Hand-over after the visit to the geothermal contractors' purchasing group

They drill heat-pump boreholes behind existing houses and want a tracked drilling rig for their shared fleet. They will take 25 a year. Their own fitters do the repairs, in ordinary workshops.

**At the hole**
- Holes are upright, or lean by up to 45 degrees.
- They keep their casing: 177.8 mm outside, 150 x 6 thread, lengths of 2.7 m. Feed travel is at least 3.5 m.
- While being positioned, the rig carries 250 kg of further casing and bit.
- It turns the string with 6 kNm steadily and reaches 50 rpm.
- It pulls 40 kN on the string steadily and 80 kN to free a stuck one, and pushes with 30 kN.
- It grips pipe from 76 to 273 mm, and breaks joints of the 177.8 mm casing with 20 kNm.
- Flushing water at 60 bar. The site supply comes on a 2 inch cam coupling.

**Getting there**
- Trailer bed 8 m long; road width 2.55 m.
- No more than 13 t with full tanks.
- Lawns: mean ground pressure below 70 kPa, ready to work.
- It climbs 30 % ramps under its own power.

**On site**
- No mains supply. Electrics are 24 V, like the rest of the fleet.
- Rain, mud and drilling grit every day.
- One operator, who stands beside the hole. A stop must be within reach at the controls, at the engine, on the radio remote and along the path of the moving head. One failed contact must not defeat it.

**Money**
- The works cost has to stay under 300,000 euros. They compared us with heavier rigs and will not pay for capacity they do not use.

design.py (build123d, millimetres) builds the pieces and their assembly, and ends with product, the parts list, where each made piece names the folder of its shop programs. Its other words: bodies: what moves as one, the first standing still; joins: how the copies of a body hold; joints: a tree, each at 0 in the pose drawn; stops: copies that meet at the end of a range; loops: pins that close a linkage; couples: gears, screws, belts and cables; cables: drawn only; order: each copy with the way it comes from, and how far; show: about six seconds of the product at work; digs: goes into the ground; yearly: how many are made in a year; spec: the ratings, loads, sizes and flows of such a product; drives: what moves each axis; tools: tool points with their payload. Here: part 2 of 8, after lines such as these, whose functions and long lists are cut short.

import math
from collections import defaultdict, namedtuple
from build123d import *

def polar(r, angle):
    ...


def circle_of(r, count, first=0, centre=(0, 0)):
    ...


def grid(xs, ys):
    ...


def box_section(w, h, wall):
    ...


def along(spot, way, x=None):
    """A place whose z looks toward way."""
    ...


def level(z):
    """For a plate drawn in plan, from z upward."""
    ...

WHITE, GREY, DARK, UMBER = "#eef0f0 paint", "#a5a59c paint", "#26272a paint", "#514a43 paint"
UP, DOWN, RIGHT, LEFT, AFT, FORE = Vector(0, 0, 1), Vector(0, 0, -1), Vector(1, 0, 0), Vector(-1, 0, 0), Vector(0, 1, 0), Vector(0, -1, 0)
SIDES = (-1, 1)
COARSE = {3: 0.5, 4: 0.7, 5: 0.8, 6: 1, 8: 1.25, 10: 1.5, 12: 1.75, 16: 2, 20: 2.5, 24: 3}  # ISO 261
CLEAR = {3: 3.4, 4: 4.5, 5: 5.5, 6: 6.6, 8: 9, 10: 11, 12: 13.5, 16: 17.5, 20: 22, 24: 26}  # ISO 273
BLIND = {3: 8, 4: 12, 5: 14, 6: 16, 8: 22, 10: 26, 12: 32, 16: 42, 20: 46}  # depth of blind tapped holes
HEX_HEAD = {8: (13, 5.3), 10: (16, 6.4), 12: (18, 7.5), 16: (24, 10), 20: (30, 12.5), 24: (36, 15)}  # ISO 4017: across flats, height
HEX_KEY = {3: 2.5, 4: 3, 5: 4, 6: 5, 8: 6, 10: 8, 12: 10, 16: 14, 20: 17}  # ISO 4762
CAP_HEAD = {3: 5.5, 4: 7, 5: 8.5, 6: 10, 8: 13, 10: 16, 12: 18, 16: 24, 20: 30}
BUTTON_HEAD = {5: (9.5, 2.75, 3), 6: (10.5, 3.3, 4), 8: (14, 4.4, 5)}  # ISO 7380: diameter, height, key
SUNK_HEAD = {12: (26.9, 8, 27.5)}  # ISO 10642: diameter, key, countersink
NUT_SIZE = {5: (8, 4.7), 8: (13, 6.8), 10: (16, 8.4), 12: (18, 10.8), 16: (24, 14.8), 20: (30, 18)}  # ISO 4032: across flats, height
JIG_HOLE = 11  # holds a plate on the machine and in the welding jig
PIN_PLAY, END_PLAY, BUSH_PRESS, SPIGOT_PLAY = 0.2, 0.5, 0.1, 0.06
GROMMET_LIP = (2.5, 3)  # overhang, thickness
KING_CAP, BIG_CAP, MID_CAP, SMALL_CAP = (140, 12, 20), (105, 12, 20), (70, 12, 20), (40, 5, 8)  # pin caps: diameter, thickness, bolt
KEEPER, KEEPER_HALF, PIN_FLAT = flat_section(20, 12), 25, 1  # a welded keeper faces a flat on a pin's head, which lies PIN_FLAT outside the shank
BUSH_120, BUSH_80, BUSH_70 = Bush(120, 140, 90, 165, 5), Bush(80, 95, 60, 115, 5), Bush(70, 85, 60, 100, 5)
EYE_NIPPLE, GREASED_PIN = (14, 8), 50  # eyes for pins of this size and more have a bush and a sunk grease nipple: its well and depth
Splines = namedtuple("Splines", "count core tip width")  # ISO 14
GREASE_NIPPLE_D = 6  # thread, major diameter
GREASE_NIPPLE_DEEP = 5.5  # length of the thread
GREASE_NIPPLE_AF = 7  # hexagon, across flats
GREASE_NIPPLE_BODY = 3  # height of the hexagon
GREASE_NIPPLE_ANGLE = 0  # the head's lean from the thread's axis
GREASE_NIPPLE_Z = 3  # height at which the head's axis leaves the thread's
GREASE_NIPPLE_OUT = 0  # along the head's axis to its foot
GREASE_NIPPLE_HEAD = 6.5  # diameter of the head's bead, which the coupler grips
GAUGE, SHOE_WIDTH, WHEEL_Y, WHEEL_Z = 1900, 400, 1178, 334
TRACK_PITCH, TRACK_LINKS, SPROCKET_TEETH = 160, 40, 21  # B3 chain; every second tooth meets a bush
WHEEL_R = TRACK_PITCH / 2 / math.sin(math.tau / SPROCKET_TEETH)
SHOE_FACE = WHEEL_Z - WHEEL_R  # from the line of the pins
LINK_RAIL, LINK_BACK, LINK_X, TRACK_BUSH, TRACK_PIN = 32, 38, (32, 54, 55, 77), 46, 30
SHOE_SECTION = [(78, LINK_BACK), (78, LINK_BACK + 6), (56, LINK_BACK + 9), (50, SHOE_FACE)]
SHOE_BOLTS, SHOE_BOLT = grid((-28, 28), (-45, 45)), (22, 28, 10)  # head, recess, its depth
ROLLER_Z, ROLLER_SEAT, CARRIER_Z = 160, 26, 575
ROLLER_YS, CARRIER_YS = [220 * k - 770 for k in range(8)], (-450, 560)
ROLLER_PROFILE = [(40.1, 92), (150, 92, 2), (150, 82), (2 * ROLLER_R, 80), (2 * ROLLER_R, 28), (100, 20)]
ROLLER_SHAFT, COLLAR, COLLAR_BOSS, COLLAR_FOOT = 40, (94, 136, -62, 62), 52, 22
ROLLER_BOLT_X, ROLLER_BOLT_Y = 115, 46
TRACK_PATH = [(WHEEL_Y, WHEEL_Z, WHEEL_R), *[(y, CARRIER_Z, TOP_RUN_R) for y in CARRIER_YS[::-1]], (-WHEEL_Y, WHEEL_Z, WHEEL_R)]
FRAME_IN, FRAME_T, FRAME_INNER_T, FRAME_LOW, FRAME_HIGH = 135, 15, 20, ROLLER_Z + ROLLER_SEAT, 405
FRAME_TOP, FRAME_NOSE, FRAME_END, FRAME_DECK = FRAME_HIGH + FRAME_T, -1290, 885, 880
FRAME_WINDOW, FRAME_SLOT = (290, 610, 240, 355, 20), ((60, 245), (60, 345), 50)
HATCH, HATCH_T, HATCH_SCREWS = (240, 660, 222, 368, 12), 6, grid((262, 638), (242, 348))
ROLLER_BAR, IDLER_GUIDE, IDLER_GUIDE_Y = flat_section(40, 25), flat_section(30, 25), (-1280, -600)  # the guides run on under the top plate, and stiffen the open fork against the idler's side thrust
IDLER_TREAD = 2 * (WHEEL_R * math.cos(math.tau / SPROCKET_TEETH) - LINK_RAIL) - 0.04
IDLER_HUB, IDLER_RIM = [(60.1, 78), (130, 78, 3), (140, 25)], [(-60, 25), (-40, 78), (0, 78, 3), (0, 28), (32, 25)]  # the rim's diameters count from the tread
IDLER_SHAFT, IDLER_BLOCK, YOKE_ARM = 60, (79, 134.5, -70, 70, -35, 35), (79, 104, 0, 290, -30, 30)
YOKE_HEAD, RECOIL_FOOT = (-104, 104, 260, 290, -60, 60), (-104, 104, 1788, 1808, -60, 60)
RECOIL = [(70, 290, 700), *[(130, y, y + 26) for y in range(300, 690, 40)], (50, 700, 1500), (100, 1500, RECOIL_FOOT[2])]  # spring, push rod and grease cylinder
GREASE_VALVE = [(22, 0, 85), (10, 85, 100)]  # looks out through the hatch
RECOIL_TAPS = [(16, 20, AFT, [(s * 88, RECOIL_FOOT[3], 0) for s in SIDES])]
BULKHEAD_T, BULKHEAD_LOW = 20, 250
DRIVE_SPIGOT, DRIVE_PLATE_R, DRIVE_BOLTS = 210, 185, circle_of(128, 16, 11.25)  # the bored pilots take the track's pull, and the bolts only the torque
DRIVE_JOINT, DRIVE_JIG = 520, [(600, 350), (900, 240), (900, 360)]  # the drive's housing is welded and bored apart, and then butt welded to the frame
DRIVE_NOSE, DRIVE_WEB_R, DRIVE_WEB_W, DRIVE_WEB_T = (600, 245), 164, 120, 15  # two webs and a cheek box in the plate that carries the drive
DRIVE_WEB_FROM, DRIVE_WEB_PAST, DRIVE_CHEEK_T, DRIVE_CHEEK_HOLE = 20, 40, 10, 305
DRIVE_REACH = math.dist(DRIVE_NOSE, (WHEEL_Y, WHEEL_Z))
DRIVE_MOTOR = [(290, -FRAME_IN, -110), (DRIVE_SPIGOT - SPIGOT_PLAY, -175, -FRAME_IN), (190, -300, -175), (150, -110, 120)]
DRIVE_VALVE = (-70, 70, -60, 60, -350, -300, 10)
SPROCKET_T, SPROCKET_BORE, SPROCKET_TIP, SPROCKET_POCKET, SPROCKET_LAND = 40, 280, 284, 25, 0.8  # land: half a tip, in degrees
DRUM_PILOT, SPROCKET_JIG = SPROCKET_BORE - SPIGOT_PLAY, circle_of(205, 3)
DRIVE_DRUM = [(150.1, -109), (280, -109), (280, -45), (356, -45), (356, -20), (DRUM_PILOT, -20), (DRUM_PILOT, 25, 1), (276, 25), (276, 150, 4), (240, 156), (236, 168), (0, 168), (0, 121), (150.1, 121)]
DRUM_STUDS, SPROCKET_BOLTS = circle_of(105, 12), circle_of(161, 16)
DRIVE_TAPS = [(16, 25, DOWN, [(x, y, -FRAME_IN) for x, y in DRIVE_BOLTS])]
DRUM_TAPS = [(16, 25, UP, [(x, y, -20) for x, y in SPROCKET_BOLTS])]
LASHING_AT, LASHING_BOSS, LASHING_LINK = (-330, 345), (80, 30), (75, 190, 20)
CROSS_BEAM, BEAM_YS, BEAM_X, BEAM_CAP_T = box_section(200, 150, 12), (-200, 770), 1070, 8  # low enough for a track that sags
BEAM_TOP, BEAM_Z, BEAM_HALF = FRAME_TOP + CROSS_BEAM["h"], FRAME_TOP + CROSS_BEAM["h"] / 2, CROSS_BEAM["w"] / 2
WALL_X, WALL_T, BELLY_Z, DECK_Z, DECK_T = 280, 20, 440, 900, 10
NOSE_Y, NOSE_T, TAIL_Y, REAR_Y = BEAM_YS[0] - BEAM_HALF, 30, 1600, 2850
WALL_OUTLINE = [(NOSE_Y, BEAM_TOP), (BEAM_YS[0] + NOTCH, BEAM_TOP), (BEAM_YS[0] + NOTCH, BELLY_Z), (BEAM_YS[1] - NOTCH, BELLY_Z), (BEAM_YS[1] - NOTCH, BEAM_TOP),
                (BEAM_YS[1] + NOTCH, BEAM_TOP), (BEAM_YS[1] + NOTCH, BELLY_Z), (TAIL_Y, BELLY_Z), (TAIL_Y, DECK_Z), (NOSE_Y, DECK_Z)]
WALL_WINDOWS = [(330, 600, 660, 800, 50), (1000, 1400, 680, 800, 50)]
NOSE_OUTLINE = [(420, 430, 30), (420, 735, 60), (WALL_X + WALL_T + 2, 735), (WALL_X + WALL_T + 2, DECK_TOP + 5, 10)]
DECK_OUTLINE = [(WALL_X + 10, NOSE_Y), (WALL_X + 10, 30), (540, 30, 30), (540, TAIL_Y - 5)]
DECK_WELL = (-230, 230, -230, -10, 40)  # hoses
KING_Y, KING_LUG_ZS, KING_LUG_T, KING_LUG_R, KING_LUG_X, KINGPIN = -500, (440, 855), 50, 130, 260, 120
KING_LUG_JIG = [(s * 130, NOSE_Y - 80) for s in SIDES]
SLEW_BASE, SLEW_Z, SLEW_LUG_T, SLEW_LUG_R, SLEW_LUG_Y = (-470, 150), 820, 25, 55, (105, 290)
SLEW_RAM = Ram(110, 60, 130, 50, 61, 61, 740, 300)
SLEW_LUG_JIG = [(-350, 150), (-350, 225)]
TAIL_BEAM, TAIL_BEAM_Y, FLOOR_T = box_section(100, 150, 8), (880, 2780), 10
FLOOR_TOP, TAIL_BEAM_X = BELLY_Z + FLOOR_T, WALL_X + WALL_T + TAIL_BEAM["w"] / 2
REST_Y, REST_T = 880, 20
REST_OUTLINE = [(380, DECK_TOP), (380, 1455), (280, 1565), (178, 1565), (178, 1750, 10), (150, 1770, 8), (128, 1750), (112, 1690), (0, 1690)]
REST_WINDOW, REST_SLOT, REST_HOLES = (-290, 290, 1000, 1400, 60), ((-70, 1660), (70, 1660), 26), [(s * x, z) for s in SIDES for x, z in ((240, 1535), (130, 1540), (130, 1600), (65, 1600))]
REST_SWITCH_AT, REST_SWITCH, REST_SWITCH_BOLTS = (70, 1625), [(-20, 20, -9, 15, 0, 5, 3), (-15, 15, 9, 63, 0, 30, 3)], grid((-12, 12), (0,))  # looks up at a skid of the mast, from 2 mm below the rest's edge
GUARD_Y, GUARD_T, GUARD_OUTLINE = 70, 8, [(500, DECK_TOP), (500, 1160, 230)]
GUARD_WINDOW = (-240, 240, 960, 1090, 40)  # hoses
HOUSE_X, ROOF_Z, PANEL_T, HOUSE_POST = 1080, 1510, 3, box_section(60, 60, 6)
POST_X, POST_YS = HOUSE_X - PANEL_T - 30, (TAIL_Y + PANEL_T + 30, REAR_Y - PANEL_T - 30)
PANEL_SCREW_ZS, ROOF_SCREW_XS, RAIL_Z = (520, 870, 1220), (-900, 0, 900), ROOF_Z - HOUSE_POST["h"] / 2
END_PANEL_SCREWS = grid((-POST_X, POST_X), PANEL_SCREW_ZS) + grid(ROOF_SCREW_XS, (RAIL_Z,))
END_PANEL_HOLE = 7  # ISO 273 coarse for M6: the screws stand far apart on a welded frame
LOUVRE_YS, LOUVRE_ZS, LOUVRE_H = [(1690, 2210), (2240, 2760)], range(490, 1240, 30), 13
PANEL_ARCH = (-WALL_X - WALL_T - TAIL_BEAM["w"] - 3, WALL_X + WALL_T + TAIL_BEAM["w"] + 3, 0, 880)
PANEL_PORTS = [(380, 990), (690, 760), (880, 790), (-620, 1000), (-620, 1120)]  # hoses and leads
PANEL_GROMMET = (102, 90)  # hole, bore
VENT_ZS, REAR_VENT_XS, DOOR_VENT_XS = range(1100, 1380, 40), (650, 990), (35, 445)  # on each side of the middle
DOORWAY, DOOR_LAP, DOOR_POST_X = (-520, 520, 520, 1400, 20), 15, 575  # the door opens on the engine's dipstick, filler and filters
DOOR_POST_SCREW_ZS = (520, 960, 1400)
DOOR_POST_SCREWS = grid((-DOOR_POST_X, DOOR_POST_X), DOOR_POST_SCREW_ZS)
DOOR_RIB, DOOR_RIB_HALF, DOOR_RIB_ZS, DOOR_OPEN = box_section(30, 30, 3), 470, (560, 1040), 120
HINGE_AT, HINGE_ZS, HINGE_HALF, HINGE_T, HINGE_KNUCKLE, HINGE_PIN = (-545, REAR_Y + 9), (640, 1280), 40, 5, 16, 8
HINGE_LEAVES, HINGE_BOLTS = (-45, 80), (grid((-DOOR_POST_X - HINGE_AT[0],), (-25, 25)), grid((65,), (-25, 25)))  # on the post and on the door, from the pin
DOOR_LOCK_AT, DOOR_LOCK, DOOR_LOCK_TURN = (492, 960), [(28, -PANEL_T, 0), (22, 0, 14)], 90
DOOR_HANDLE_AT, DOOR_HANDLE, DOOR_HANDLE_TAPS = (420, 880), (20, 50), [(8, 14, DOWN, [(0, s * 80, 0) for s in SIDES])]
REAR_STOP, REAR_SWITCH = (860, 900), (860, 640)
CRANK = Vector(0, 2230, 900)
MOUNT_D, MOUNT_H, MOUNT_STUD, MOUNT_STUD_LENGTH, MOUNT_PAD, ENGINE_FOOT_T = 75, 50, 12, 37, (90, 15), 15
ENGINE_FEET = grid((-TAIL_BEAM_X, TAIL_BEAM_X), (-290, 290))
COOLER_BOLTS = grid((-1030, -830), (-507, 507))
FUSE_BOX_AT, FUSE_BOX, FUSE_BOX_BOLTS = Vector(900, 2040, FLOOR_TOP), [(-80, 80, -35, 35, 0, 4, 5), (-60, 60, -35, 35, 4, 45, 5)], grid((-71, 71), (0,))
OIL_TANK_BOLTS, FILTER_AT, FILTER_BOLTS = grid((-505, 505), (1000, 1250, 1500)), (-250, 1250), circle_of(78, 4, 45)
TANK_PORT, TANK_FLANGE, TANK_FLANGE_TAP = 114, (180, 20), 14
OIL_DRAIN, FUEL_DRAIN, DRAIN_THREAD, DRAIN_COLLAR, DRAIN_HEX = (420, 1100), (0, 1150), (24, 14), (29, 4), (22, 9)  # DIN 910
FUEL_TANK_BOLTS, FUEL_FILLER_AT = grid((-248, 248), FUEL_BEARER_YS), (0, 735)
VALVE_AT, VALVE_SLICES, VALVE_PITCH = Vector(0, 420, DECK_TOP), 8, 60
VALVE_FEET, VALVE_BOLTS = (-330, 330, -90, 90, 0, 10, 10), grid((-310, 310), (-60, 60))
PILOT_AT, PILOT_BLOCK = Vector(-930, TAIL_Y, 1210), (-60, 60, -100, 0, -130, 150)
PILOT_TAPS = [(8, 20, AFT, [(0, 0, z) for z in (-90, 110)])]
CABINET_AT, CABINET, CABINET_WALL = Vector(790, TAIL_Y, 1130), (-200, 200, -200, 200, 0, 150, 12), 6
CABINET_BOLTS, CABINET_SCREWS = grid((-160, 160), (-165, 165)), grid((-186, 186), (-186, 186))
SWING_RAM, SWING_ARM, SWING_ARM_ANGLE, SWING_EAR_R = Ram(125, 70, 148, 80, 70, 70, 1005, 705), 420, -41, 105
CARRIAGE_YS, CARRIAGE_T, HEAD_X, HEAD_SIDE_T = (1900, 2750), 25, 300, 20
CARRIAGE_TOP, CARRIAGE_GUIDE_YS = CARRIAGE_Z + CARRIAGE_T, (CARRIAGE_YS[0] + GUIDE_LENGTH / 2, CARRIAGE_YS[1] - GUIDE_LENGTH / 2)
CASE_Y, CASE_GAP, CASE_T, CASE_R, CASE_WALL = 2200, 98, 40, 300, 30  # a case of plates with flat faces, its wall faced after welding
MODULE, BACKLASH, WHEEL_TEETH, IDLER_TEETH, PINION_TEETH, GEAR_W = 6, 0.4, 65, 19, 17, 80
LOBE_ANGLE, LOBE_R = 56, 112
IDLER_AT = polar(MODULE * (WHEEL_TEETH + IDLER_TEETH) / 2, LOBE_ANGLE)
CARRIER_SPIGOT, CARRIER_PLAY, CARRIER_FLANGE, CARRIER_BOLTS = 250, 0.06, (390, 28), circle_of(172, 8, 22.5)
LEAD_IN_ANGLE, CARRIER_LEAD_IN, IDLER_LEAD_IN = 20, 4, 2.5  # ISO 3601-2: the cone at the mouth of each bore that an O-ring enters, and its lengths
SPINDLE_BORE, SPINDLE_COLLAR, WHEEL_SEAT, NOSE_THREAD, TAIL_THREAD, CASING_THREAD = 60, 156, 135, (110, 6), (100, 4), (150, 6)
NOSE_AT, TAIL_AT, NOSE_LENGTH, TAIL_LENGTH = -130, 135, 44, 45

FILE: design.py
SPINDLE_THREADS = [(*NOSE_THREAD, NOSE_AT - NOSE_LENGTH, NOSE_AT - 9, True), (*TAIL_THREAD, TAIL_AT + 6, TAIL_AT + TAIL_LENGTH, True)]  # the tail's is left-handed: the swivel's drag tightens it
WHEEL_KEY = (36, 20, 70, 12, 8.4)  # DIN 6885: width, height, length, depth in shaft, in hub
IDLER_BEARING, IDLER_PIN_END = (66.85, 45, 40), 40  # RSL 18 5009, whose rollers run in the gear's ground bore
IDLER_ROOM, IDLER_SIDE_PLAY = 0.4, 0.2  # on each side: from the pin's shoulder and its washer to the case, and from the washer to the gear
IDLER_WASHER, WASHER_WELL = (80, IDLER_BEARING[1], (CASE_GAP - GEAR_W) / 2 - IDLER_SIDE_PLAY - IDLER_ROOM), (66, 6)
WASHER_INLET, WASHER_OUTLET, WASHER_OUTLETS = 4.5, 7, circle_of(28.5, 4, 45)  # oil passes from the rim through the well to the rollers
IDLER_SEAT, IDLER_JOURNAL = round(IDLER_BEARING[0] + 0.05, 2), IDLER_BEARING[1] + 0.02
IDLER_RING, IDLER_GROOVE = (34, 3), (35.2, 68, 4)
BACK_LEAD_INS = [(IDLER_PIN_END, IDLER_LEAD_IN, UP, (*IDLER_AT, CASE_T)), (CARRIER_SPIGOT, CARRIER_LEAD_IN, DOWN, (0, 0, 0))]  # the idler's pin enters from inside, the carrier from outside
COVER_LEAD_INS = [(d, length, -way, (x, y, CASE_T - z)) for d, length, way, (x, y, z) in BACK_LEAD_INS]
PINION_BEARING, BEARING_RELIEF = (125, 70, 24), (110, 2)  # NJ 214, one in the back and one in the cover
PINION_RACE, PINION_RIBS, PINION_RIB_W = 83.5, (89.4, 109), 4.5  # under the rollers; the ribs of inner and outer ring
PINION_HUB = [(80, 14), (PINION_BEARING[1] + 0.02, 14 + PINION_BEARING[2])]  # diameter, and reach past the teeth
PINION_POCKET = GEAR_W / 2 + PINION_HUB[1][1] - CASE_GAP / 2
MOTOR_SPLINES, MOTOR_PILOT, MOTOR_BOLTS = Splines(8, 46, 54, 9), PINION_BEARING[0], circle_of(97, 4, LOBE_ANGLE + 45)
MOTOR = [(MOTOR_PILOT - SPIGOT_PLAY, PINION_POCKET - CASE_T, 0), (222, 0, 22), (160, 22, 330), (168, 120, 135), (168, 230, 245)]
MOTOR_PORTS = (-50, 50, 40, 105, 250, 330, 10)
MOTOR_SHAFT, MOTOR_COLLAR = (-80, -10), (90, 30, 60)  # its splines, from the flange; its thrust collar
BELL = (330, 90)
BELL_THREADS = [(*NOSE_THREAD, 8, BELL[1] - 8, False)]
LOCK_SCREW, LOCK_DOG, LOCK_WELL, DOG_HOLE = (16, 40), (12, 8), (18, 70), (12.2, 10)  # ISO 4028; the dogs' holes are drilled through the bell once the threads are made up
ADAPTOR_LOCKS, SPINDLE_LOCKS = (30, 22.5, 4), (60, 67.5, 4)  # rows of screws: from the bell's mouth, the first one's angle, their number
ADAPTOR, ADAPTOR_BORE, JOINT_PIN, JOINT_BORE = (180, 500), 60, 45, 125
ADAPTOR_THREADS = [(*CASING_THREAD, -JOINT_PIN, -9, True), (*NOSE_THREAD, ADAPTOR[1] + 9, ADAPTOR[1] + NOSE_LENGTH, True)]
CASING, CASING_LENGTH, BOX_END, PIN_END = {"type": "tube", "d": 177.8, "wall": 12.5}, 2480, (184, 90), (178, 160)
SOCKET = (10, 55, 70)  # depths of a box thread's mouth, thread and bore
BOX_END_THREADS = [(*CASING_THREAD, BOX_END[1] - SOCKET[1], BOX_END[1] - SOCKET[0], False)]
PIN_END_THREADS = [(*CASING_THREAD, -JOINT_PIN, -9, True)]
SHOE, SHOE_RECESS = (200, 270), (162, 15)
SHOE_THREADS = [(*CASING_THREAD, SHOE[1] - SOCKET[1], SHOE[1] - SOCKET[0], False), (*CASING_THREAD, SHOE_RECESS[1], SHOE_RECESS[1] + SOCKET[1] - SOCKET[0], False)]
PILOT_BIT = [(25, -62), (52, -62), (66, -50), (66, -28), (100, -28, 3), (112, -8), (150, -8, 3), (150, 0), (156, 0), (156, SHOE_RECESS[1]), (CASING_THREAD[0], SHOE_RECESS[1]), (CASING_THREAD[0], 55, 4), (25, 55)]
PILOT_BIT_THREADS = [(*CASING_THREAD, SHOE_RECESS[1] + 9, 55, True)]
SWIVEL_STEM, SWIVEL_BODY = [(140, 0, 65), (80, 65, 230)], [(160, 66, 250), (70, 250, 300)]
SWIVEL_SOCKET, SWIVEL_FLATS, SWIVEL_RING, SWIVEL_GROOVE = TAIL_LENGTH + 0.2, (130, 40), (70, 5), (80, 66.8, 3.8)  # its O-ring seals on the spindle's end
SWIVEL_MOUTH = (TAIL_THREAD[0] + 1, 10)  # clears the run-out of the spindle's thread
SWIVEL_LOCKS, SWIVEL_SCREW, SWIVEL_DOG, SWIVEL_DOG_HOLE = (25, 126, 2), (12, 25), (8.5, 6), (8.7, 7)  # ISO 4028; they hold the stem when the string is reversed
SWIVEL_TAPS = [(SWIVEL_SCREW[0], (SWIVEL_STEM[0][0] - TAIL_THREAD[0]) / 2, Vector(way), [Vector(way) * (SWIVEL_STEM[0][0] / 2) + UP * SWIVEL_LOCKS[0]]) for way in circle_of(1, SWIVEL_LOCKS[2], SWIVEL_LOCKS[1])]
BUFFER, BUFFER_STUD, BUFFER_TAP = (50, 40), (10, 23), 12  # the torque arm floats on two rubber buffers
SWIVEL_SOLE, SWIVEL_FOOT_T = -CARRIAGE_TOP - BUFFER[1], 15
SWIVEL_LEG, SWIVEL_FOOT, SWIVEL_BOLTS = (-15, 15, 60, SWIVEL_SOLE, 120, 190), (-75, 75, SWIVEL_SOLE - SWIVEL_FOOT_T, SWIVEL_SOLE, 120, 190), (-48, 48)
SWIVEL_Y = CASE_Y + TAIL_AT
BUFFER_Y = SWIVEL_Y + sum(SWIVEL_FOOT[4:]) / 2

# ---- valve panel, guard, lamps and hose arm on the carriage
PANEL_POST, PANEL_Y, PANEL_POST_Z = box_section(80, 80, 6), 2470, (-200, 560)
VALVE_PANEL, VALVE_PANEL_T = (300, 785, 360, 610, 15), 10
PANEL_POST_X, PANEL_BOLT_ZS = HEAD_X + HEAD_SIDE_T + PANEL_POST["w"] / 2, (480, 535)  # the bolts set the panel on its post
HEAD_VALVE, HEAD_VALVE_AT = [(-170, 170, 0, 220, -80, 70, 10), *[(x - 22, x + 22, 30, 190, -150, -80, 8) for x in range(-130, 131, 65)]], Vector(585, PANEL_Y, 450)
COUPLING_XS, COUPLING, COUPLING_PITCH = (-160, -85, -10), [(22, -15, 0), (40, 0, 40), (52, 40, 95), (44, 95, 110)], 1.5  # ISO 6149 stud
COUPLING_HEX = (41, 16, 14)  # across flats, height, from the port
HEAD_VALVE_TAPS = [(COUPLING[0][0], 20, FORE, [(x + 15, 0, -15) for x in COUPLING_XS]), (10, 22, FORE, [(x, 0, z) for x, z in grid((-140, 60), (-60, 45))])]
HOOD_FACE, HOOD_T, HOOD_DEPTH = [(326, 565), (720, 565), (720, 615), (643, 785), (326, 785)], 3, 330
HOOD_SLOT, HOOD_SCREWS = ((430, 618), (610, 618), 26), [(420, 585), (690, 585)]
LAMP_AT, LAMP_CASE, LAMP_GLASS = (712, 528), (-68, 68, -68, 68, 25, 95, 30), (-56, 56, -56, 56, 95, 100, 24)
LAMP_STUDS = {"back": (10, 24, UP, [(0, 0, 0)]), "foot": (10, 24, AFT, [(0, -115, 60)])}
HOSE_ARM, HOSE_ARM_Y, HOSE_ARM_Z, HOSE_ARM_END = box_section(60, 60, 5), 2190, -272, 580
HOSE_RING_AT = (640, 2370)

# ---- console: x along its arm from the pivot, z as for the rig
CONSOLE_AT, CONSOLE_ANGLE, CONSOLE_RANGE = (670, -800), -22, (0, 105)
OUTRIGGER, COLUMN_FOOT = box_section(120, 120, 8), BEAM_Z + 60
COLUMN, CONSOLE_PIVOT, COLUMN_TOP = [(78, 0), (186, 25)], 60, 905
HUB, STOP_DISC, STOP_SCREW, STOP_R = (110, CONSOLE_PIVOT, 90), (190, 10), (12, 16), 76
ARM_START, SADDLE_FROM = 75, 42
LOCK_PIN, LOCK_HOLE, LOCK_ANGLE, LOCK_STEP = [(16, -40, 0), (24, 0, 12), (12, 12, 40), (24, 40, 52)], 16.5, -50, 21
CONSOLE_ARM, CONSOLE_XS, CONSOLE_Y, CONSOLE_ZS, CONSOLE_T = box_section(80, 80, 6), (400, 1850), 190, (800, 1000, 1118, 1260), 3  # one lid over the whole length
CONSOLE_CHAMFER, GASKET_T, GASKET_GAP, GASKET_W, DESK_PAD = 60, 12, 8, 20, 50
ARM_END, ARM_CAP_T, DESK_BOLT_XS = 1852, 6, (520, 1125, 1730)
DESK_TOP, LID_Z = CONSOLE_ZS[1] + GASKET_GAP + CONSOLE_T, CONSOLE_ZS[2] + GASKET_GAP
CONSOLE_INLET, DESK_PORT = (CONSOLE_XS[0] + 150, 110), (CONSOLE_XS[0] + 250, 105)
GLAND, GLAND_HEX, GLAND_BORE, GLAND_NUT = [(20, -7, 0), (23, 0, 24)], (24, 6), 12, (24, 3)  # M20 x 1.5
CLINCH_NUT = [(8.7, 0, 2), (6.4, -0.9, 0)]  # M5
LATCH_X, LATCH_ZS, LATCH = 1650, (1075, 1160), [(-16, 16, -60, 60, 0, 4, 4), (-11, 11, -32, 28, 4, 18, 3)]
BAND_SCREWS = grid((1440, 1530), (1060, 1095)) + grid((1790, 1825), (1035, 1075))
RAIL_D, RAIL_WALL, RAIL_XS, RAIL_TOP, RAIL_BEND, RAIL_Y, RAIL_FOOT = 25, 2.5, (780, 1290), 1420, 60, -225, (-35, 35, -60, 0, 8)
RAIL_FOOT_Z, RAIL_KNEE, RAIL_LEAN, CONSOLE_LAMP_X = 1040, 45, 20, 1700
GRIP, GRIP_T, GRIP_SLOT = [(0, -40), (115, -40, 30), (115, 40, 30), (0, 40)], 10, ((35, 0), (78, 0), 40)
JOYSTICK_XS, DISPLAY_X, CONSOLE_STOP_X = (540, 900), 720, 1020
JOYSTICK, JOYSTICK_HOLE, JOYSTICK_SCREWS = [(90, 0, 5), (48, 5, 35), (18, 35, 80), (38, 80, 135), (50, -70, 0)], 54, circle_of(37, 2, 90)
DISPLAY, DISPLAY_HOLE, DISPLAY_SCREWS = [(-100, 100, -75, 75, 0, 5, 8), (-85, 85, -58, 58, 5, 22, 8)], 40, grid((-92, 92), (0,))


def outline(points):
    """A flat face through corners (x, y), or (x, y, radius) where the corner is rounded."""
    spots, ends, edges = [Vector(*p[:2]) for p in points], [], []
    for k, point in enumerate(points):
        here = spots[k]
        back, on = (spots[k - 1] - here).normalized(), (spots[(k + 1) % len(spots)] - here).normalized()
        if len(point) > 2:
            half = math.radians(back.get_angle(on)) / 2
            run, rise = point[2] / math.tan(half), point[2] / math.sin(half) - point[2]
            ends.append((here + back * run, here + on * run))
            edges.append(Edge.make_three_point_arc(ends[-1][0], here + (back + on).normalized() * rise, ends[-1][1]))
        else:
            ends.append((here, here))
    edges += [Edge.make_line(a[1], b[0]) for a, b in zip(ends, ends[1:] + ends[:1]) if (a[1] - b[0]).length > 1e-6]
    face = Face(Wire(edges))
    return face if face.normal_at().Z > 0 else -face


def wrap_edges(circles):
    """Lines and arcs that pass anticlockwise round circles (x, y, radius); a radius of 0 is a corner."""
    runs, edges = [], []
    for (x, y, r), (u, v, s) in zip(circles, circles[1:] + circles[:1]):
        angle = math.atan2(v - y, u - x) - math.acos((r - s) / math.hypot(u - x, v - y))
        out = Vector(math.cos(angle), math.sin(angle))
        runs.append((Vector(x, y) + out * r, Vector(u, v) + out * s, angle))
    for k, (x, y, r) in enumerate(circles):
        if r:
            middle = runs[k - 1][2] + (runs[k][2] - runs[k - 1][2]) % math.tau / 2
            edges.append(Edge.make_three_point_arc(runs[k - 1][1], (x + r * math.cos(middle), y + r * math.sin(middle)), runs[k][0]))
        edges.append(Edge.make_line(*runs[k][:2]))
    return edges


def wrap(circles):
    face = Face(Wire(wrap_edges(circles)))
    return face if face.normal_at().Z > 0 else -face


def oblong(x0, x1, y0, y1, r=0):
    return outline([(x, y, r) if r else (x, y) for x, y in ((x0, y0), (x1, y0), (x1, y1), (x0, y1))])


def slot(a, b, width):
    return wrap([(*a, width / 2), (*b, width / 2)])


def arc_band(inner, outer, start, end, centre=(0, 0)):
    """A curved strip with round ends."""
    spot, middle = lambda r, a: Vector(*centre) + Vector(*polar(r, a)), (inner + outer) / 2
    tip = lambda a, way: spot(middle, a) + Vector(*polar((outer - inner) / 2, a + 90 * way))
    rim = [(spot(outer, start), spot(outer, (start + end) / 2), spot(outer, end)), (spot(outer, end), tip(end, 1), spot(inner, end))]
    rim += [(spot(inner, end), spot(inner, (start + end) / 2), spot(inner, start)), (spot(inner, start), tip(start, -1), spot(outer, start))]
    return Face(Wire([Edge.make_three_point_arc(*arc) for arc in rim]))


def both_halves(half):
    """The corners of an outline that is symmetric about x = 0."""
    return half + [(-p[0], *p[1:]) for p in half[::-1] if p[0]]


def folded(points, t, r):
    """The section, in XZ, of a sheet that lies to the left of the line through points, with inside radius r."""
    spots = [Vector(*p) for p in points]
    ways = [(b - a).normalized() for a, b in zip(spots, spots[1:])]
    near, far = [], []
    for k, spot in enumerate(spots):
        a, b = ways[max(k - 1, 0)], ways[min(k, len(ways) - 1)]
        other, turn = spot + UP.cross(a + b) * (t / (1 + a.dot(b))), a.cross(b).Z
        near.append((spot.X, spot.Y, *([r + t * (turn > 0)] if abs(turn) > 1e-6 else [])))
        far.append((other.X, other.Y, *([r + t * (turn < 0)] if abs(turn) > 1e-6 else [])))
    return Plane.XZ * outline(near + far[::-1])


def turned(profile):
    """The half section, in XZ, through (diameter, z) or (diameter, z, chamfer)."""
    spots, corners = [Vector(p[0] / 2, 0, p[1]) for p in profile], []
    for k, point in enumerate(profile):
        beside = (spots[k - 1], spots[(k + 1) % len(spots)])
        corners += [spots[k] + (b - spots[k]).normalized() * point[2] for b in beside] if len(point) > 2 else [spots[k]]
    return Face(Wire.make_polygon(corners))


def stock(section):
    """The section of a box, tube or flat bar."""
    if section["type"] == "tube":
        return Face(Wire.make_circle(section["d"] / 2), [Wire.make_circle(section["d"] / 2 - section["wall"])])
    w, h, r, wall = section["w"] / 2, section["h"] / 2, section.get("r", 0), section.get("wall")
    face = oblong(-w, w, -h, h, r)
    return Face(face.outer_wire(), [oblong(wall - w, w - wall, wall - h, h - wall, r - wall).outer_wire()]) if wall else face


def gear_outline(teeth):
    """Involute teeth of 20 degrees, the first on +x."""
    pitch, pressure = MODULE * teeth / 2, math.radians(20)
    base, root, tip = pitch * math.cos(pressure), pitch - 1.25 * MODULE, pitch + MODULE
    involute = lambda a: math.tan(a) - a
    half = lambda r: math.degrees((math.pi / 2 - BACKLASH / MODULE) / teeth + involute(pressure) - involute(math.acos(min(1, base / r))))
    corner = 0.2 * MODULE  # of the hob, which leaves the root's fillet
    land = (math.pi * MODULE / 2 + BACKLASH) / 2 - (pitch - root) * math.tan(pressure) - corner * math.tan(math.pi / 4 - pressure / 2)
    fillet, edges = [], []
    for k in range(7):
        shift = (pitch - root - corner) * math.tan((math.pi / 2 - pressure) * k / 6)
        spot = Vector(root + corner, shift) + Vector(root + corner - pitch, shift).normalized() * corner
        fillet.append((spot.length, 180 / teeth - math.degrees(math.atan2(spot.Y, spot.X) + (land - shift) / pitch)))
    start = fillet[-1][0]
    flank = fillet[-1:] + [(r, half(r)) for r in (start + (tip - start) * k / 5 for k in range(1, 6))]
    for k in range(teeth):
        a, step = 360 * k / teeth, 360 / teeth
        edges += [Edge.make_spline([Vector(*polar(r, a + s * angle)) for r, angle in curve]) for s in SIDES for curve in (fillet, flank)]
        edges.append(Edge.make_three_point_arc(*[polar(tip, a + s * half(tip)) for s in (-1, 0, 1)]))
        edges.append(Edge.make_three_point_arc(*[polar(root, a + angle) for angle in (fillet[0][1], step / 2, step - fillet[0][1])]))
    return Face(Wire(edges))


def sprocket_outline(teeth, root, tip, seat, land):
    """Round seats of radius seat, the first on +x; land: half a tooth's tip, in degrees."""
    step = 360 / teeth
    gap = wrap([(root + seat, 0, seat), (*polar(tip + 0.5, land - step / 2), 0), (tip + seat, 0, 0), (*polar(tip + 0.5, step / 2 - land), 0)])
    return (Face(Wire.make_circle(tip)) - [Rot(0, 0, k * step) * gap for k in range(teeth)]).face()


def spline_corners(splines, play):
    """The outline of straight splines, grown by play; their roots lie just inside the core."""
    half, root, tip = (splines.width + play) / 2, splines.core / 2 - 1, splines.tip / 2 + 5 * play
    corners = [Vector(x, y).rotate(Axis.Z, 360 * k / splines.count) for k in range(splines.count) for x, y in ((root, -half), (tip, -half), (tip, half), (root, half))]
    return [(corner.X, corner.Y) for corner in corners]


def groove(d, root, start, width):
    """An O-ring's groove, as corners of a turned profile."""
    return [(d, start), (root, start), (root, start + width), (d, start + width)]


def window(face):
    """Cuts an outline through the plate in hand."""
    extrude(face, 500, both=True, mode=Mode.SUBTRACT)


def holes(d, *spots):
    """Holes along z through the piece in hand."""
    with Locations(*spots):
        Hole(d / 2)


def sink(d, depth, way, *spots):
    """Holes from a face that looks toward way."""
    with Locations(*[along(spot, way) for spot in spots]):
        Cylinder(d / 2, depth, align=(Align.CENTER, Align.CENTER, Align.MAX), mode=Mode.SUBTRACT)


def lead_ins(table):
    """Cones that lead O-rings into the bores of the piece in hand, from rows (bore, length, way out, mouth)."""
    for d, length, way, mouth in table:
        with Locations(along(mouth, -way)):
            Cone(d / 2 + length * math.tan(math.radians(LEAD_IN_ANGLE)), d / 2, length, align=(Align.CENTER, Align.CENTER, Align.MIN), mode=Mode.SUBTRACT)


def blocks(*rows):
    """Adds blocks (x0, x1, y0, y1, z0, z1), with a radius on the upright edges if one follows."""
    for x0, x1, y0, y1, z0, z1, *r in rows:
        extrude(Pos(0, 0, z0) * oblong(x0, x1, y0, y1, *r), z1 - z0)


def drums(axis, *rows, mode=Mode.ADD):
    """Adds cylinders (diameter, from, to, u, v) along "x", "y" or "z"; u and v are the other two coordinates."""
    k = "xyz".index(axis)
    for d, start, end, *spot in rows:
        spot = spot or [0, 0]
        with Locations(along((*spot[:k], (start + end) / 2, *spot[k:]), (RIGHT, AFT, UP)[k])):
            Cylinder(d / 2, abs(end - start), mode=mode)


def tapped(table):
    """A bought unit's tapped holes, from rows (thread, depth, way out, spots)."""
    for d, depth, way, spots in table:
        sink(d, depth, way, *spots)


def threads(table, male=False, pitch=None):
    return [{"male": male, "d": d, "pitch": pitch or COARSE[d], "from": Vector(spot), "to": Vector(spot) - way * depth} for d, depth, way, spots in table for spot in spots]


def cut_threads(table):
    return [{"male": male, "d": d, "pitch": pitch, "from": (0, 0, a), "to": (0, 0, b)} for d, pitch, a, b, male in table]


def thread_core(d, pitch):
    return round(d - 1.08 * pitch, 1)


def hexagon(flats, height, z=0):
    """Adds spanner flats to the piece in hand."""
    extrude(level(z) * outline(circle_of(flats / math.sqrt(3), 6)), height)


def hex_bolt(d, length):
    with BuildPart() as bolt:
        hexagon(*HEX_HEAD[d])
        drums("z", (d, -length, 0))
    return bolt.part


def socket_screw(d, length, head, height, key, edge):
    with BuildPart() as screw:
        revolve(turned([(0, -length), (d, -length), (d, 0), (head, 0), (head, height, edge), (0, height)]), Axis.Z)
        with BuildSketch(Plane.XY.offset(height)):
            RegularPolygon(key / 2, 6, major_radius=False)
        extrude(amount=-0.55 * height, mode=Mode.SUBTRACT)
    return screw.part


def cap_screw(d, length):
    return socket_screw(d, length, CAP_HEAD[d], d, HEX_KEY[d], d / 12)


def button_screw(d, length):
    return socket_screw(d, length, *BUTTON_HEAD[d], d / 3)


def sunk_screw(d, length):
    """z = 0 is the top of its head."""
    head, key, _ = SUNK_HEAD[d]
    with BuildPart() as screw:
        revolve(turned([(0, -length), (d, -length), (d, (d - head) / 2), (head, 0), (0, 0)]), Axis.Z)
        with BuildSketch():
            RegularPolygon(key / 2, 6, major_radius=False)
        extrude(amount=-0.36 * d, mode=Mode.SUBTRACT)
    return screw.part


def hex_nut(d, size=None):
    with BuildPart() as nut:
        hexagon(*size or NUT_SIZE[d])
        holes(d, (0, 0))
    return nut.part


def o_ring(bore, cord):
    with BuildPart() as seal:
        Torus((bore + cord) / 2, cord / 2)
    return seal.part


def cap_for(d):
    return KING_CAP if d > 100 else BIG_CAP if d > 60 else MID_CAP if d > 30 else SMALL_CAP


def headed_pin(d, grip, play=PIN_PLAY):
    """A pivot pin for a stack of that width; its tip is tapped for the cap's bolt."""
    head, thick, bolt = cap_for(d)
    length, shank = grip + END_PLAY, d - play
    with BuildPart() as pin:
        revolve(turned([(0, -thick), (min(head, d + 20), -thick, 1), (min(head, d + 20), 0), (shank, 0), (shank, length, 1), (0, length)]), Axis.Z)
        sink(bolt, BLIND[bolt], UP, (0, 0, length))
    return pin.part


def locked_pin(d, grip, play=PIN_PLAY):
    """The same with a flat on its head, toward +x: it stands still in its lugs, and only the greased bushes turn on it."""
    with BuildPart() as pin:
        add(headed_pin(d, grip, play))
        with Locations((d / 2 + PIN_FLAT, 0, 0)):
            Box(d, 2 * d, d, align=(Align.MIN, Align.CENTER, Align.MAX), mode=Mode.SUBTRACT)
    return pin.part


def pin_cap(d, thick, bolt):
    with BuildPart() as cap:
        drums("z", (d, 0, thick))
        holes(CLEAR[bolt], (0, 0))
    return cap.part


def flanged_bush(size):
    """The flange stands on z = 0; the sleeve points down."""
    tight = size.outside + BUSH_PRESS
    with BuildPart() as bush:
        revolve(turned([(size.bore, -size.length, 0.5), (tight, -size.length, 1), (tight, 0), (size.flange, 0), (size.flange, size.thick, 0.5), (size.bore, size.thick, 1)]), Axis.Z)
    return bush.part


def pivot_boss(d, length, bush):
    """A tube with a bush seat in each end, and a grease room between them; its nipple looks toward +x."""
    end, deep, free = length / 2, length / 2 - bush.length - 1, bush.bore + 4
    with BuildPart() as boss:
        revolve(turned([(bush.outside, -end, 1), (d, -end, 1), (d, end, 1), (bush.outside, end, 1), (bush.outside, deep), (free, deep), (free, -deep), (bush.outside, -deep)]), Axis.Z)
        sink(GREASE_NIPPLE_D, d / 2, RIGHT, (d / 2, 0, 0))
    return boss.part


def ring(outside, bore, length, edge=1):
    with BuildPart() as piece:
        revolve(turned([(bore, 0, edge), (outside, 0, edge), (outside, length, edge), (bore, length, edge)]), Axis.Z)
    return piece.part


def grommet(hole, bore, sheet):
    """A rubber ring whose groove holds a sheet that lies on z = 0."""
    lip, thick = hole + 2 * GROMMET_LIP[0], GROMMET_LIP[1]
    with BuildPart() as piece:
        revolve(turned([(bore, -thick, 1), (lip, -thick, 2), (lip, 0), (hole, 0), (hole, sheet), (lip, sheet), (lip, sheet + thick, 2), (bore, sheet + thick, 1)]), Axis.Z)
    return piece.part


def ram_stations(ram):
    """Along a cylinder from its base pin: the eye's radius, the barrel's start, the piston's length, the barrel's end."""
    eye = round(0.78 * ram.pin)
    neck, piston = round(max(eye + 8, 0.6 * ram.bore)), round(ram.bore / 3)
    return eye, neck, piston, neck + 3 * piston + ram.stroke


def ram_valve(ram):
    """The load-holding valve block on a barrel: its two ports look toward the base."""
    _, neck, piston, _ = ram_stations(ram)
    return neck + piston, neck + 3.5 * piston, 0.3 * ram.bore, ram.tube / 2 + 0.3 * ram.bore


def eye_nipple(ram, x):
    """Adds the sunk grease nipple to the eye at x of the cylinder in hand."""
    eye, (well, deep) = ram_stations(ram)[0], EYE_NIPPLE
    if ram.pin >= GREASED_PIN:
        sink(well, deep, UP, (x, 0, eye))
        drums("z", (GREASE_NIPPLE_HEAD, eye - deep, eye - 1, x, 0))


def ram_barrel(ram, valve=True):
    eye, neck, piston, end = ram_stations(ram)
    start, stop, half, top = ram_valve(ram)
    with BuildPart() as barrel:
        drums("x", (ram.tube, neck, end))
        chamfer(barrel.edges().filter_by(GeomType.CIRCLE), ram.bore / 30)
        if ram.base_eye:
            drums("y", (2 * eye, -ram.base_eye / 2, ram.base_eye / 2))
            blocks((0, neck + 1, -0.4 * min(ram.base_eye, ram.bore), 0.4 * min(ram.base_eye, ram.bore), -0.7 * eye, 0.7 * eye))
            drums("y", (ram.pin, -ram.base_eye, ram.base_eye), mode=Mode.SUBTRACT)
            eye_nipple(ram, 0)
        if valve:
            blocks((start, stop, -half, half, 0, top), (end - 1.6 * piston, end - 0.8 * piston, -half / 2, half / 2, 0, top - half / 4))
            drums("x", (half / 2, stop, end - piston, 0, top - 0.6 * half))
        drums("x", (ram.bore, neck + piston, end - piston), (ram.rod + 0.1, end - piston, end), mode=Mode.SUBTRACT)
    return barrel.part


def ram_rod(ram):
    eye, neck, piston, _ = ram_stations(ram)
    with BuildPart() as rod:
        drums("x", (ram.bore - 0.1, neck + piston, neck + 2 * piston), (ram.rod, neck + piston, ram.closed - (eye + 2 if ram.rod_eye else 0)))
        if ram.rod_eye:
            drums("x", (0.9 * min(ram.rod, ram.rod_eye), ram.closed - eye - 2, ram.closed))
            drums("y", (2 * eye, -ram.rod_eye / 2, ram.rod_eye / 2, ram.closed, 0))
            drums("y", (ram.pin, -ram.rod_eye, ram.rod_eye, ram.closed, 0), mode=Mode.SUBTRACT)
            eye_nipple(ram, ram.closed)
        else:
            sink(20, BLIND[20], RIGHT, (ram.closed, 0, 0))
    return rod.part


def ram_entry(ram, rod=False):
    """The entry of a bought cylinder's barrel or rod, with the mass of its steel."""
    _, neck, piston, end = ram_stations(ram)
    volume = ram.rod**2 * ram.closed + ram.bore**2 * piston if rod else (ram.tube**2 - ram.bore**2) * (end - neck) + 3 * ram.bore**2 * piston
    name = f"hydraulic cylinder {ram.bore}/{ram.rod} x {ram.stroke}, 250 bar, with bushed eyes and load-holding valve"
    name += ", and a built-in position sensor, CANopen, 24 V 100 mA" * (ram in (SLEW_RAM, SWING_RAM))
    return {"bought": name, "material": "steel", "finish": "chrome" if rod else WHITE if ram.bore > 40 else "#3a2c26 paint", "grams": round(volume * math.pi / 4 * 0.00785, -2)}


def push(ram):
    return ram.bar / 10 * math.pi / 4 * ram.bore**2


def pull(ram):
    return ram.bar / 10 * math.pi / 4 * (ram.bore**2 - ram.rod**2)


def make_pin_cap_140():
    return pin_cap(*KING_CAP)


def make_pin_cap_105():
    return pin_cap(*BIG_CAP)


def make_pin_cap_70():
    return pin_cap(*MID_CAP)


def make_pin_cap_40():
    return pin_cap(*SMALL_CAP)


def make_pin_keeper():
    with BuildPart() as keeper:
        extrude(stock(KEEPER), KEEPER_HALF, both=True)
    return keeper.part


def make_grease_nipple():
    lean = math.radians(GREASE_NIPPLE_ANGLE)
    along = (math.sin(lean), 0, math.cos(lean))
    with BuildPart() as nipple:
        Cylinder(GREASE_NIPPLE_D / 2, GREASE_NIPPLE_DEEP, align=(Align.CENTER, Align.CENTER, Align.MAX))
        chamfer(nipple.edges().group_by(Axis.Z)[0], 0.6)
        with BuildSketch():
            RegularPolygon(GREASE_NIPPLE_AF / 2, 6, major_radius=False, rotation=30)  # a flat faces +x
        extrude(amount=GREASE_NIPPLE_BODY)
        with BuildSketch(Plane(origin=(0, 0, GREASE_NIPPLE_Z), x_dir=(along[2], 0, -along[0]), z_dir=(0, -1, 0))):  # half the head
            f = GREASE_NIPPLE_OUT
            Polygon((0, 0), (3, 0), (3, f), (2.45, f + 1.4), (2.45, f + 2.8), (GREASE_NIPPLE_HEAD / 2, f + 3.8), (GREASE_NIPPLE_HEAD / 2, f + 4.9), (1.6, f + 7.5), (0, f + 7.5), align=None)
        revolve(axis=Axis((0, 0, GREASE_NIPPLE_Z), along))
        with Locations(Plane(origin=(0, 0, GREASE_NIPPLE_Z), x_dir=(along[2], 0, -along[0]), z_dir=along).offset(GREASE_NIPPLE_OUT + 7.5)):
            Cylinder(1, 1, mode=Mode.SUBTRACT)
            with Locations((0, 0, -0.9)):
                Sphere(0.9)  # the ball that closes it
        with Locations((0, 0, -GREASE_NIPPLE_DEEP)):
            Cylinder(1.25, GREASE_NIPPLE_DEEP + GREASE_NIPPLE_Z, align=(Align.CENTER, Align.CENTER, Align.MIN), mode=Mode.SUBTRACT)
    return nipple.part


def make_bush_120():
    return flanged_bush(BUSH_120)


def make_bush_80():
    return flanged_bush(BUSH_80)


def make_bush_70():
    return flanged_bush(BUSH_70)


def track_places():
    """Where each link lies; the first pin is at the sprocket's rearmost point."""
    edges = wrap_edges(TRACK_PATH)

    def point(run):
        for edge in edges * 2:
            if run <= edge.length:
                return edge @ (run / edge.length)
            run -= edge.length

    runs = [WHEEL_R * math.pi / 2]
    while len(runs) < TRACK_LINKS:
        run = runs[-1] + TRACK_PITCH
        for _ in range(3):
            run += TRACK_PITCH - (point(run) - point(runs[-1])).length
        runs.append(run)
    pins = [point(run) for run in runs]
    return [Location((a + b) / 2, (0, 0, math.degrees(math.atan2(a.Y - b.Y, a.X - b.X)))) for a, b in zip(pins, pins[1:] + pins[:1])]


def spun(half):
    """A wheel's section from its half on +z."""
    return turned(half + [(p[0], -p[1], *p[2:]) for p in half[::-1]])

def make_track_chain():
    end, (inner, step, outer, wide) = TRACK_PITCH / 2, LINK_X
    with BuildPart() as link:
        for s in SIDES:
            blocks((LINK_RAIL + 3 - end, end - LINK_RAIL - 3, -LINK_RAIL, LINK_BACK, *sorted((s * inner, s * wide))))
            extrude(Pos(0, 0, s * inner) * slot((end, 0), (0, 0), 2 * LINK_RAIL - 2), s * (step - inner))
            extrude(Pos(0, 0, s * outer) * slot((-end, 0), (0, 0), 2 * LINK_RAIL - 2), s * (wide - outer))
        drums("z", (TRACK_BUSH, -inner, inner, end, 0), (TRACK_PIN, -wide - 2, wide + 2, -end, 0))
        holes(TRACK_PIN + 1, (end, 0))
        extrude(outline(both_halves(SHOE_SECTION)), SHOE_WIDTH / 2, both=True)
        head, recess, deep = SHOE_BOLT
        sink(recess, deep, AFT, *[(u, SHOE_FACE, v) for u, v in SHOE_BOLTS])
        drums("y", *[(head, SHOE_FACE - deep, SHOE_FACE - 2, u, v) for u, v in SHOE_BOLTS])
    return Part(Compound([link.part.solid().moved(place) for place in track_places()]).wrapped)


def make_roller_shaft():
    with BuildPart() as shaft:
        drums("x", (ROLLER_SHAFT, -COLLAR[1], COLLAR[1]))
        for s in SIDES:
            blocks((*sorted((s * COLLAR[0], s * COLLAR[1])), *COLLAR[2:], ROLLER_SEAT - COLLAR_FOOT, ROLLER_SEAT))
            drums("x", (COLLAR_BOSS - 2, s * (COLLAR[0] - 1.5), s * COLLAR[1]))
        holes(CLEAR[16], *grid((-ROLLER_BOLT_X, ROLLER_BOLT_X), (-ROLLER_BOLT_Y, ROLLER_BOLT_Y)))
    return shaft.part


def make_roller_shell():
    with BuildPart() as shell:
        revolve(spun(ROLLER_PROFILE), Axis.Z)
    return shell.part


def make_idler_yoke():
    with BuildPart() as yoke:
        drums("x", (IDLER_SHAFT, -IDLER_BLOCK[1], IDLER_BLOCK[1]))
        blocks(*[(*sorted((s * row[0], s * row[1])), *row[2:]) for s in SIDES for row in (IDLER_BLOCK, YOKE_ARM)], YOKE_HEAD, RECOIL_FOOT)
        drums("y", *RECOIL)
        drums("x", *[(*row, WHEEL_Y + sum(FRAME_WINDOW[:2]) / 2, 0) for row in GREASE_VALVE])
        tapped(RECOIL_TAPS)
    return yoke.part


def make_idler_wheel():
    with BuildPart() as wheel:
        revolve(spun(IDLER_HUB + [(IDLER_TREAD + d, *rest) for d, *rest in IDLER_RIM]), Axis.Z)
    return wheel.part


def make_final_drive_motor():
    with BuildPart() as motor:
        drums("z", *DRIVE_MOTOR)
        blocks(DRIVE_VALVE)
        tapped(DRIVE_TAPS)
    return motor.part


def make_final_drive_drum():
    with BuildPart() as drum:
        revolve(turned(DRIVE_DRUM), Axis.Z)
        drums("z", *[(16, 160, 175, x, y) for x, y in DRUM_STUDS])
        tapped(DRUM_TAPS)
    return drum.part


def make_sprocket():
    with BuildPart() as sprocket:
        extrude(sprocket_outline(SPROCKET_TEETH, WHEEL_R - TRACK_BUSH / 2 - 0.02, SPROCKET_TIP, SPROCKET_POCKET, SPROCKET_LAND), SPROCKET_T, dir=UP)
        holes(SPROCKET_BORE, (0, 0))
        holes(CLEAR[16], *SPROCKET_BOLTS)
        holes(JIG_HOLE, *SPROCKET_JIG)
    return sprocket.part


def make_track_frame_outer_plate():
    with BuildPart() as plate:
        extrude(oblong(FRAME_NOSE, FRAME_END, FRAME_LOW, FRAME_HIGH, 15), FRAME_T)
        window(oblong(*FRAME_WINDOW))
        window(slot(*FRAME_SLOT))
        holes(8, *HATCH_SCREWS)
    return plate.part


def make_track_frame_inner_plate():
    with BuildPart() as plate:
        extrude(oblong(FRAME_NOSE, DRIVE_JOINT, FRAME_LOW, FRAME_HIGH), FRAME_INNER_T)
        holes(20, LASHING_AT)
    return plate.part


def make_drive_housing_plate():
    with BuildPart() as plate:
        extrude(wrap([(DRIVE_JOINT, FRAME_HIGH, 0), (DRIVE_JOINT, FRAME_LOW, 0), (FRAME_END, FRAME_LOW, 0), (WHEEL_Y, WHEEL_Z, DRIVE_PLATE_R), (FRAME_END, FRAME_HIGH, 0)]), FRAME_INNER_T)
        holes(DRIVE_SPIGOT, (WHEEL_Y, WHEEL_Z))
        holes(CLEAR[16], *[(WHEEL_Y + y, WHEEL_Z + z) for y, z in DRIVE_BOLTS])
        holes(JIG_HOLE, *DRIVE_JIG)
    return plate.part


def make_drive_housing_web():
    tangent = math.sqrt(DRIVE_REACH**2 - DRIVE_WEB_R**2)
    with BuildPart() as web:
        extrude(oblong(DRIVE_WEB_FROM, tangent + DRIVE_WEB_PAST, -DRIVE_WEB_W / 2, DRIVE_WEB_W / 2), DRIVE_WEB_T)
    return web.part


def make_drive_housing_cheek():
    with BuildPart() as cheek:
        extrude(wrap([(*DRIVE_NOSE, DRIVE_PLATE_R - DRIVE_WEB_R), (WHEEL_Y, WHEEL_Z, DRIVE_PLATE_R)]), DRIVE_CHEEK_T)
        holes(DRIVE_CHEEK_HOLE, (WHEEL_Y, WHEEL_Z))
    return cheek.part


def make_track_frame_top_plate():
    with BuildPart() as plate:
        extrude(oblong(-FRAME_IN - 8, FRAME_IN + 8, -FRAME_DECK, FRAME_DECK), FRAME_T)
    return plate.part


def make_track_frame_bulkhead():
    with BuildPart() as plate:
        extrude(oblong(-FRAME_IN, FRAME_IN, BULKHEAD_LOW, FRAME_HIGH), BULKHEAD_T)
        holes(CLEAR[16], *[(x, WHEEL_Z) for x, _, _ in RECOIL_TAPS[0][3]])
    return plate.part


def make_roller_bar():
    with BuildPart() as bar:
        extrude(stock(ROLLER_BAR), FRAME_DECK, both=True)
        sink(16, ROLLER_BAR["h"], AFT, *[(0, ROLLER_BAR["h"] / 2, y + s * ROLLER_BOLT_Y) for y in ROLLER_YS for s in SIDES])
    return bar.part


def make_idler_guide():
    with BuildPart() as bar:
        extrude(stock(IDLER_GUIDE), IDLER_GUIDE_Y[1] - IDLER_GUIDE_Y[0])
    return bar.part


def make_carrier_post():
    top = CARRIER_Z - ROLLER_SEAT
    with BuildPart() as post:
        extrude(outline(both_halves([(COLLAR[3] + 8, FRAME_TOP), (COLLAR[3] + 2, top)])), ROLLER_BAR["w"])
        sink(16, BLIND[16], AFT, *[(s * ROLLER_BOLT_Y, top, ROLLER_BAR["w"] / 2) for s in SIDES])
    return post.part


def make_tensioner_hatch():
    with BuildPart() as hatch:
        extrude(oblong(*HATCH), HATCH_T)
        holes(CLEAR[8], *HATCH_SCREWS)
    return hatch.part


def make_lashing_ring():
    wide, long, wire = LASHING_LINK
    with BuildPart() as point:
        drums("z", (LASHING_BOSS[0], 0, LASHING_BOSS[1]))
        extrude(Pos(0, 0, 5) * slot((0, 0), (0, wide - long), wide + wire), wire)
        window(slot((0, -wide), (0, wide - long), wide - wire))
        holes(CLEAR[20], (0, 0))
    return point.part


def make_cross_beam():
    with BuildPart() as beam:
        extrude(stock(CROSS_BEAM), BEAM_X, both=True)
    return beam.part


def make_cross_beam_cap():
    half, high = [CROSS_BEAM[size] / 2 - 5 for size in "wh"]
    with BuildPart() as cap:
        extrude(oblong(-half, half, -high, high, 19), BEAM_CAP_T)
        holes(9, (0, 0))
    return cap.part


def make_chassis_wall():
    with BuildPart() as wall:
        extrude(outline(WALL_OUTLINE), WALL_T)
        for opening in WALL_WINDOWS:
            window(oblong(*opening))
    return wall.part


def make_nose_plate():
    with BuildPart() as plate:
        extrude(outline(both_halves(NOSE_OUTLINE)), NOSE_T)
    return plate.part


def make_kingpin_lug():
    with BuildPart() as lug:
        extrude(wrap([(0, KING_Y, KING_LUG_R), (KING_LUG_X, NOSE_Y - NOSE_T - 25, 0), (KING_LUG_X, NOSE_Y - NOSE_T, 0), (-KING_LUG_X, NOSE_Y - NOSE_T, 0), (-KING_LUG_X, NOSE_Y - NOSE_T - 25, 0)]), KING_LUG_T)
        holes(KINGPIN, (0, KING_Y))
        holes(JIG_HOLE, *KING_LUG_JIG)
    return lug.part


def make_slew_base_lug():
    with BuildPart() as lug:
        extrude(wrap([(*SLEW_BASE, SLEW_LUG_R), (-WALL_X - WALL_T, SLEW_LUG_Y[0], 0), (-WALL_X - WALL_T, SLEW_LUG_Y[1], 0)]), SLEW_LUG_T)
        holes(SLEW_RAM.pin, SLEW_BASE)
        holes(JIG_HOLE, *SLEW_LUG_JIG)
    return lug.part


def make_chassis_tie():
    """Backs a slew base lug, from wall to wall."""
    with BuildPart() as tie:
        extrude(oblong(-WALL_X, WALL_X, *SLEW_LUG_Y), SLEW_LUG_T)
    return tie.part


def make_deck():
    with BuildPart() as deck:
        extrude(outline(both_halves(DECK_OUTLINE)), DECK_T)
        window(oblong(*DECK_WELL))
        holes(MID_CAP[0] + 10, SLEW_BASE)
        holes(36, *FUEL_TANK_BOLTS)
        holes(TANK_FLANGE[0] + 20, FUEL_FILLER_AT)
        holes(DRAIN_COLLAR[0] + 21, OIL_DRAIN)
        holes(10, *OIL_TANK_BOLTS, *[(VALVE_AT.X + x, VALVE_AT.Y + y) for x, y in VALVE_BOLTS])
    return deck.part


def make_valve_guard():
    with BuildPart() as guard:
        extrude(outline(both_halves(GUARD_OUTLINE)), GUARD_T)
        window(oblong(*GUARD_WINDOW))
    return guard.part


def make_mast_rest():
    with BuildPart() as rest:
        extrude(outline(both_halves(REST_OUTLINE[:-1])), REST_T)
        window(oblong(*REST_WINDOW))
        window(slot(*REST_SLOT))
        holes(CLEAR[20], *REST_HOLES)
        holes(6, *[(REST_SWITCH_AT[0] + x, REST_SWITCH_AT[1] + z) for x, z in REST_SWITCH_BOLTS])
    return rest.part


def make_rest_switch():
    with BuildPart() as switch:
        blocks(*REST_SWITCH)
        holes(CLEAR[6], *REST_SWITCH_BOLTS)
    return switch.part


def make_tail_beam():
    with BuildPart() as beam:
        extrude(stock(TAIL_BEAM), TAIL_BEAM_Y[1] - TAIL_BEAM_Y[0])
        sink(CLEAR[MOUNT_STUD], TAIL_BEAM["wall"], FORE, *[(0, -TAIL_BEAM["h"] / 2, CRANK.Y + y - TAIL_BEAM_Y[0]) for _, y in ENGINE_FEET[:2]])
    return beam.part


def make_engine_mount_pad():
    with BuildPart() as pad:
        drums("z", (MOUNT_PAD[0], 0, MOUNT_PAD[1]))
        holes(MOUNT_STUD, (0, 0))
    return pad.part


def make_engine_floor():
    with BuildPart() as floor:
        extrude(oblong(-HOUSE_X, HOUSE_X, TAIL_Y, REAR_Y), FLOOR_T)
        holes(10, *[(x, CRANK.Y + y) for x, y in COOLER_BOLTS])
        holes(6, *[(FUSE_BOX_AT.X + x, FUSE_BOX_AT.Y + y) for x, y in FUSE_BOX_BOLTS])
        holes(120, (0, CRANK.Y))
    return floor.part


def make_housing_post():
    half = HOUSE_POST["w"] / 2
    with BuildPart() as post:
        extrude(stock(HOUSE_POST), ROOF_Z - FLOOR_TOP)
        for way in (RIGHT, AFT):
            sink(6, HOUSE_POST["wall"], way, *[way * half + UP * (z - FLOOR_TOP) for z in PANEL_SCREW_ZS])
    return post.part


def make_housing_rail():
    half = HOUSE_POST["w"] / 2
    with BuildPart() as rail:
        extrude(stock(HOUSE_POST), POST_X - half, both=True)
        for way in (AFT, LEFT):
            sink(6, HOUSE_POST["wall"], way, *[way * half + UP * x for x in ROOF_SCREW_XS])
    return rail.part


def make_housing_front_panel():
    with BuildPart() as panel:
        extrude(oblong(-HOUSE_X, HOUSE_X, FLOOR_TOP, ROOF_Z), PANEL_T)
        window(oblong(*PANEL_ARCH, 20))
        holes(PANEL_GROMMET[0], *PANEL_PORTS)
        holes(END_PANEL_HOLE, *END_PANEL_SCREWS)
        holes(CLEAR[8], *[(CABINET_AT.X + x, CABINET_AT.Z + z) for x, z in CABINET_BOLTS], *[(PILOT_AT.X, PILOT_AT.Z + z) for _, _, z in PILOT_TAPS[0][3]])
    return panel.part


def make_panel_grommet():
    return grommet(*PANEL_GROMMET, PANEL_T)


def vents(xs):
    """Cuts a column of slots on each side of the middle of the sheet in hand."""
    extrude([slot((s * xs[0], z), (s * xs[1], z), LOUVRE_H) for s, z in grid(SIDES, VENT_ZS)], PANEL_T, mode=Mode.SUBTRACT)


def hinge_bolts(leaf):
    """In front view: leaf 0 lies on the post, leaf 1 on the door."""
    return [(HINGE_AT[0] + x, z + v) for z in HINGE_ZS for x, v in HINGE_BOLTS[leaf]]


def make_housing_rear_panel():
    with BuildPart() as panel:
        extrude(oblong(-HOUSE_X, HOUSE_X, FLOOR_TOP, ROOF_Z), PANEL_T)
        window(oblong(*DOORWAY))
        vents(REAR_VENT_XS)
        holes(END_PANEL_HOLE, *END_PANEL_SCREWS, *DOOR_POST_SCREWS)
        holes(CLEAR[8], *hinge_bolts(0))
        holes(22.5, REAR_STOP, REAR_SWITCH)
    return panel.part


def door_post(taps=()):
    half = HOUSE_POST["w"] / 2
    with BuildPart() as post:
        extrude(stock(HOUSE_POST), RAIL_Z - half - FLOOR_TOP)
        for d, z in [*[(6, z) for z in DOOR_POST_SCREW_ZS], *taps]:
            sink(d, HOUSE_POST["wall"], AFT, (0, half, z - FLOOR_TOP))
    return post.part


def make_door_hinge_post():
    return door_post([(8, z) for _, z in hinge_bolts(0)])


def make_door_lock_post():
    return door_post()


def make_engine_door():
    left, right, low, high, r = DOORWAY
    with BuildPart() as door:
        extrude(oblong(left - DOOR_LAP, right + DOOR_LAP, low - DOOR_LAP, high + DOOR_LAP, r), PANEL_T)
        vents(DOOR_VENT_XS)
        holes(CLEAR[8], *hinge_bolts(1), *[(DOOR_HANDLE_AT[0], DOOR_HANDLE_AT[1] + z) for _, z, _ in DOOR_HANDLE_TAPS[0][3]])
        holes(DOOR_LOCK[1][0] + 0.5, DOOR_LOCK_AT)
    return door.part


def make_door_rib():
    with BuildPart() as rib:
        extrude(stock(DOOR_RIB), DOOR_RIB_HALF, both=True)
    return rib.part


def hinge_leaf(leaf, knuckles, gaps):
    """About its pin; knuckles and gaps: heights (from, to) of its own knuckles and of the other leaf's."""
    seat = REAR_Y + leaf * PANEL_T - HINGE_AT[1]
    with BuildPart() as plate:
        blocks((*sorted((0, HINGE_LEAVES[leaf])), seat, seat + HINGE_T, -HINGE_HALF, HINGE_HALF))
        drums("z", *[(HINGE_KNUCKLE + 1, *span) for span in gaps], mode=Mode.SUBTRACT)
        drums("z", *[(HINGE_KNUCKLE, *span) for span in knuckles])
        sink(CLEAR[8], HINGE_T, FORE, *[(x, seat, z) for x, z in HINGE_BOLTS[leaf]])
    return plate.part
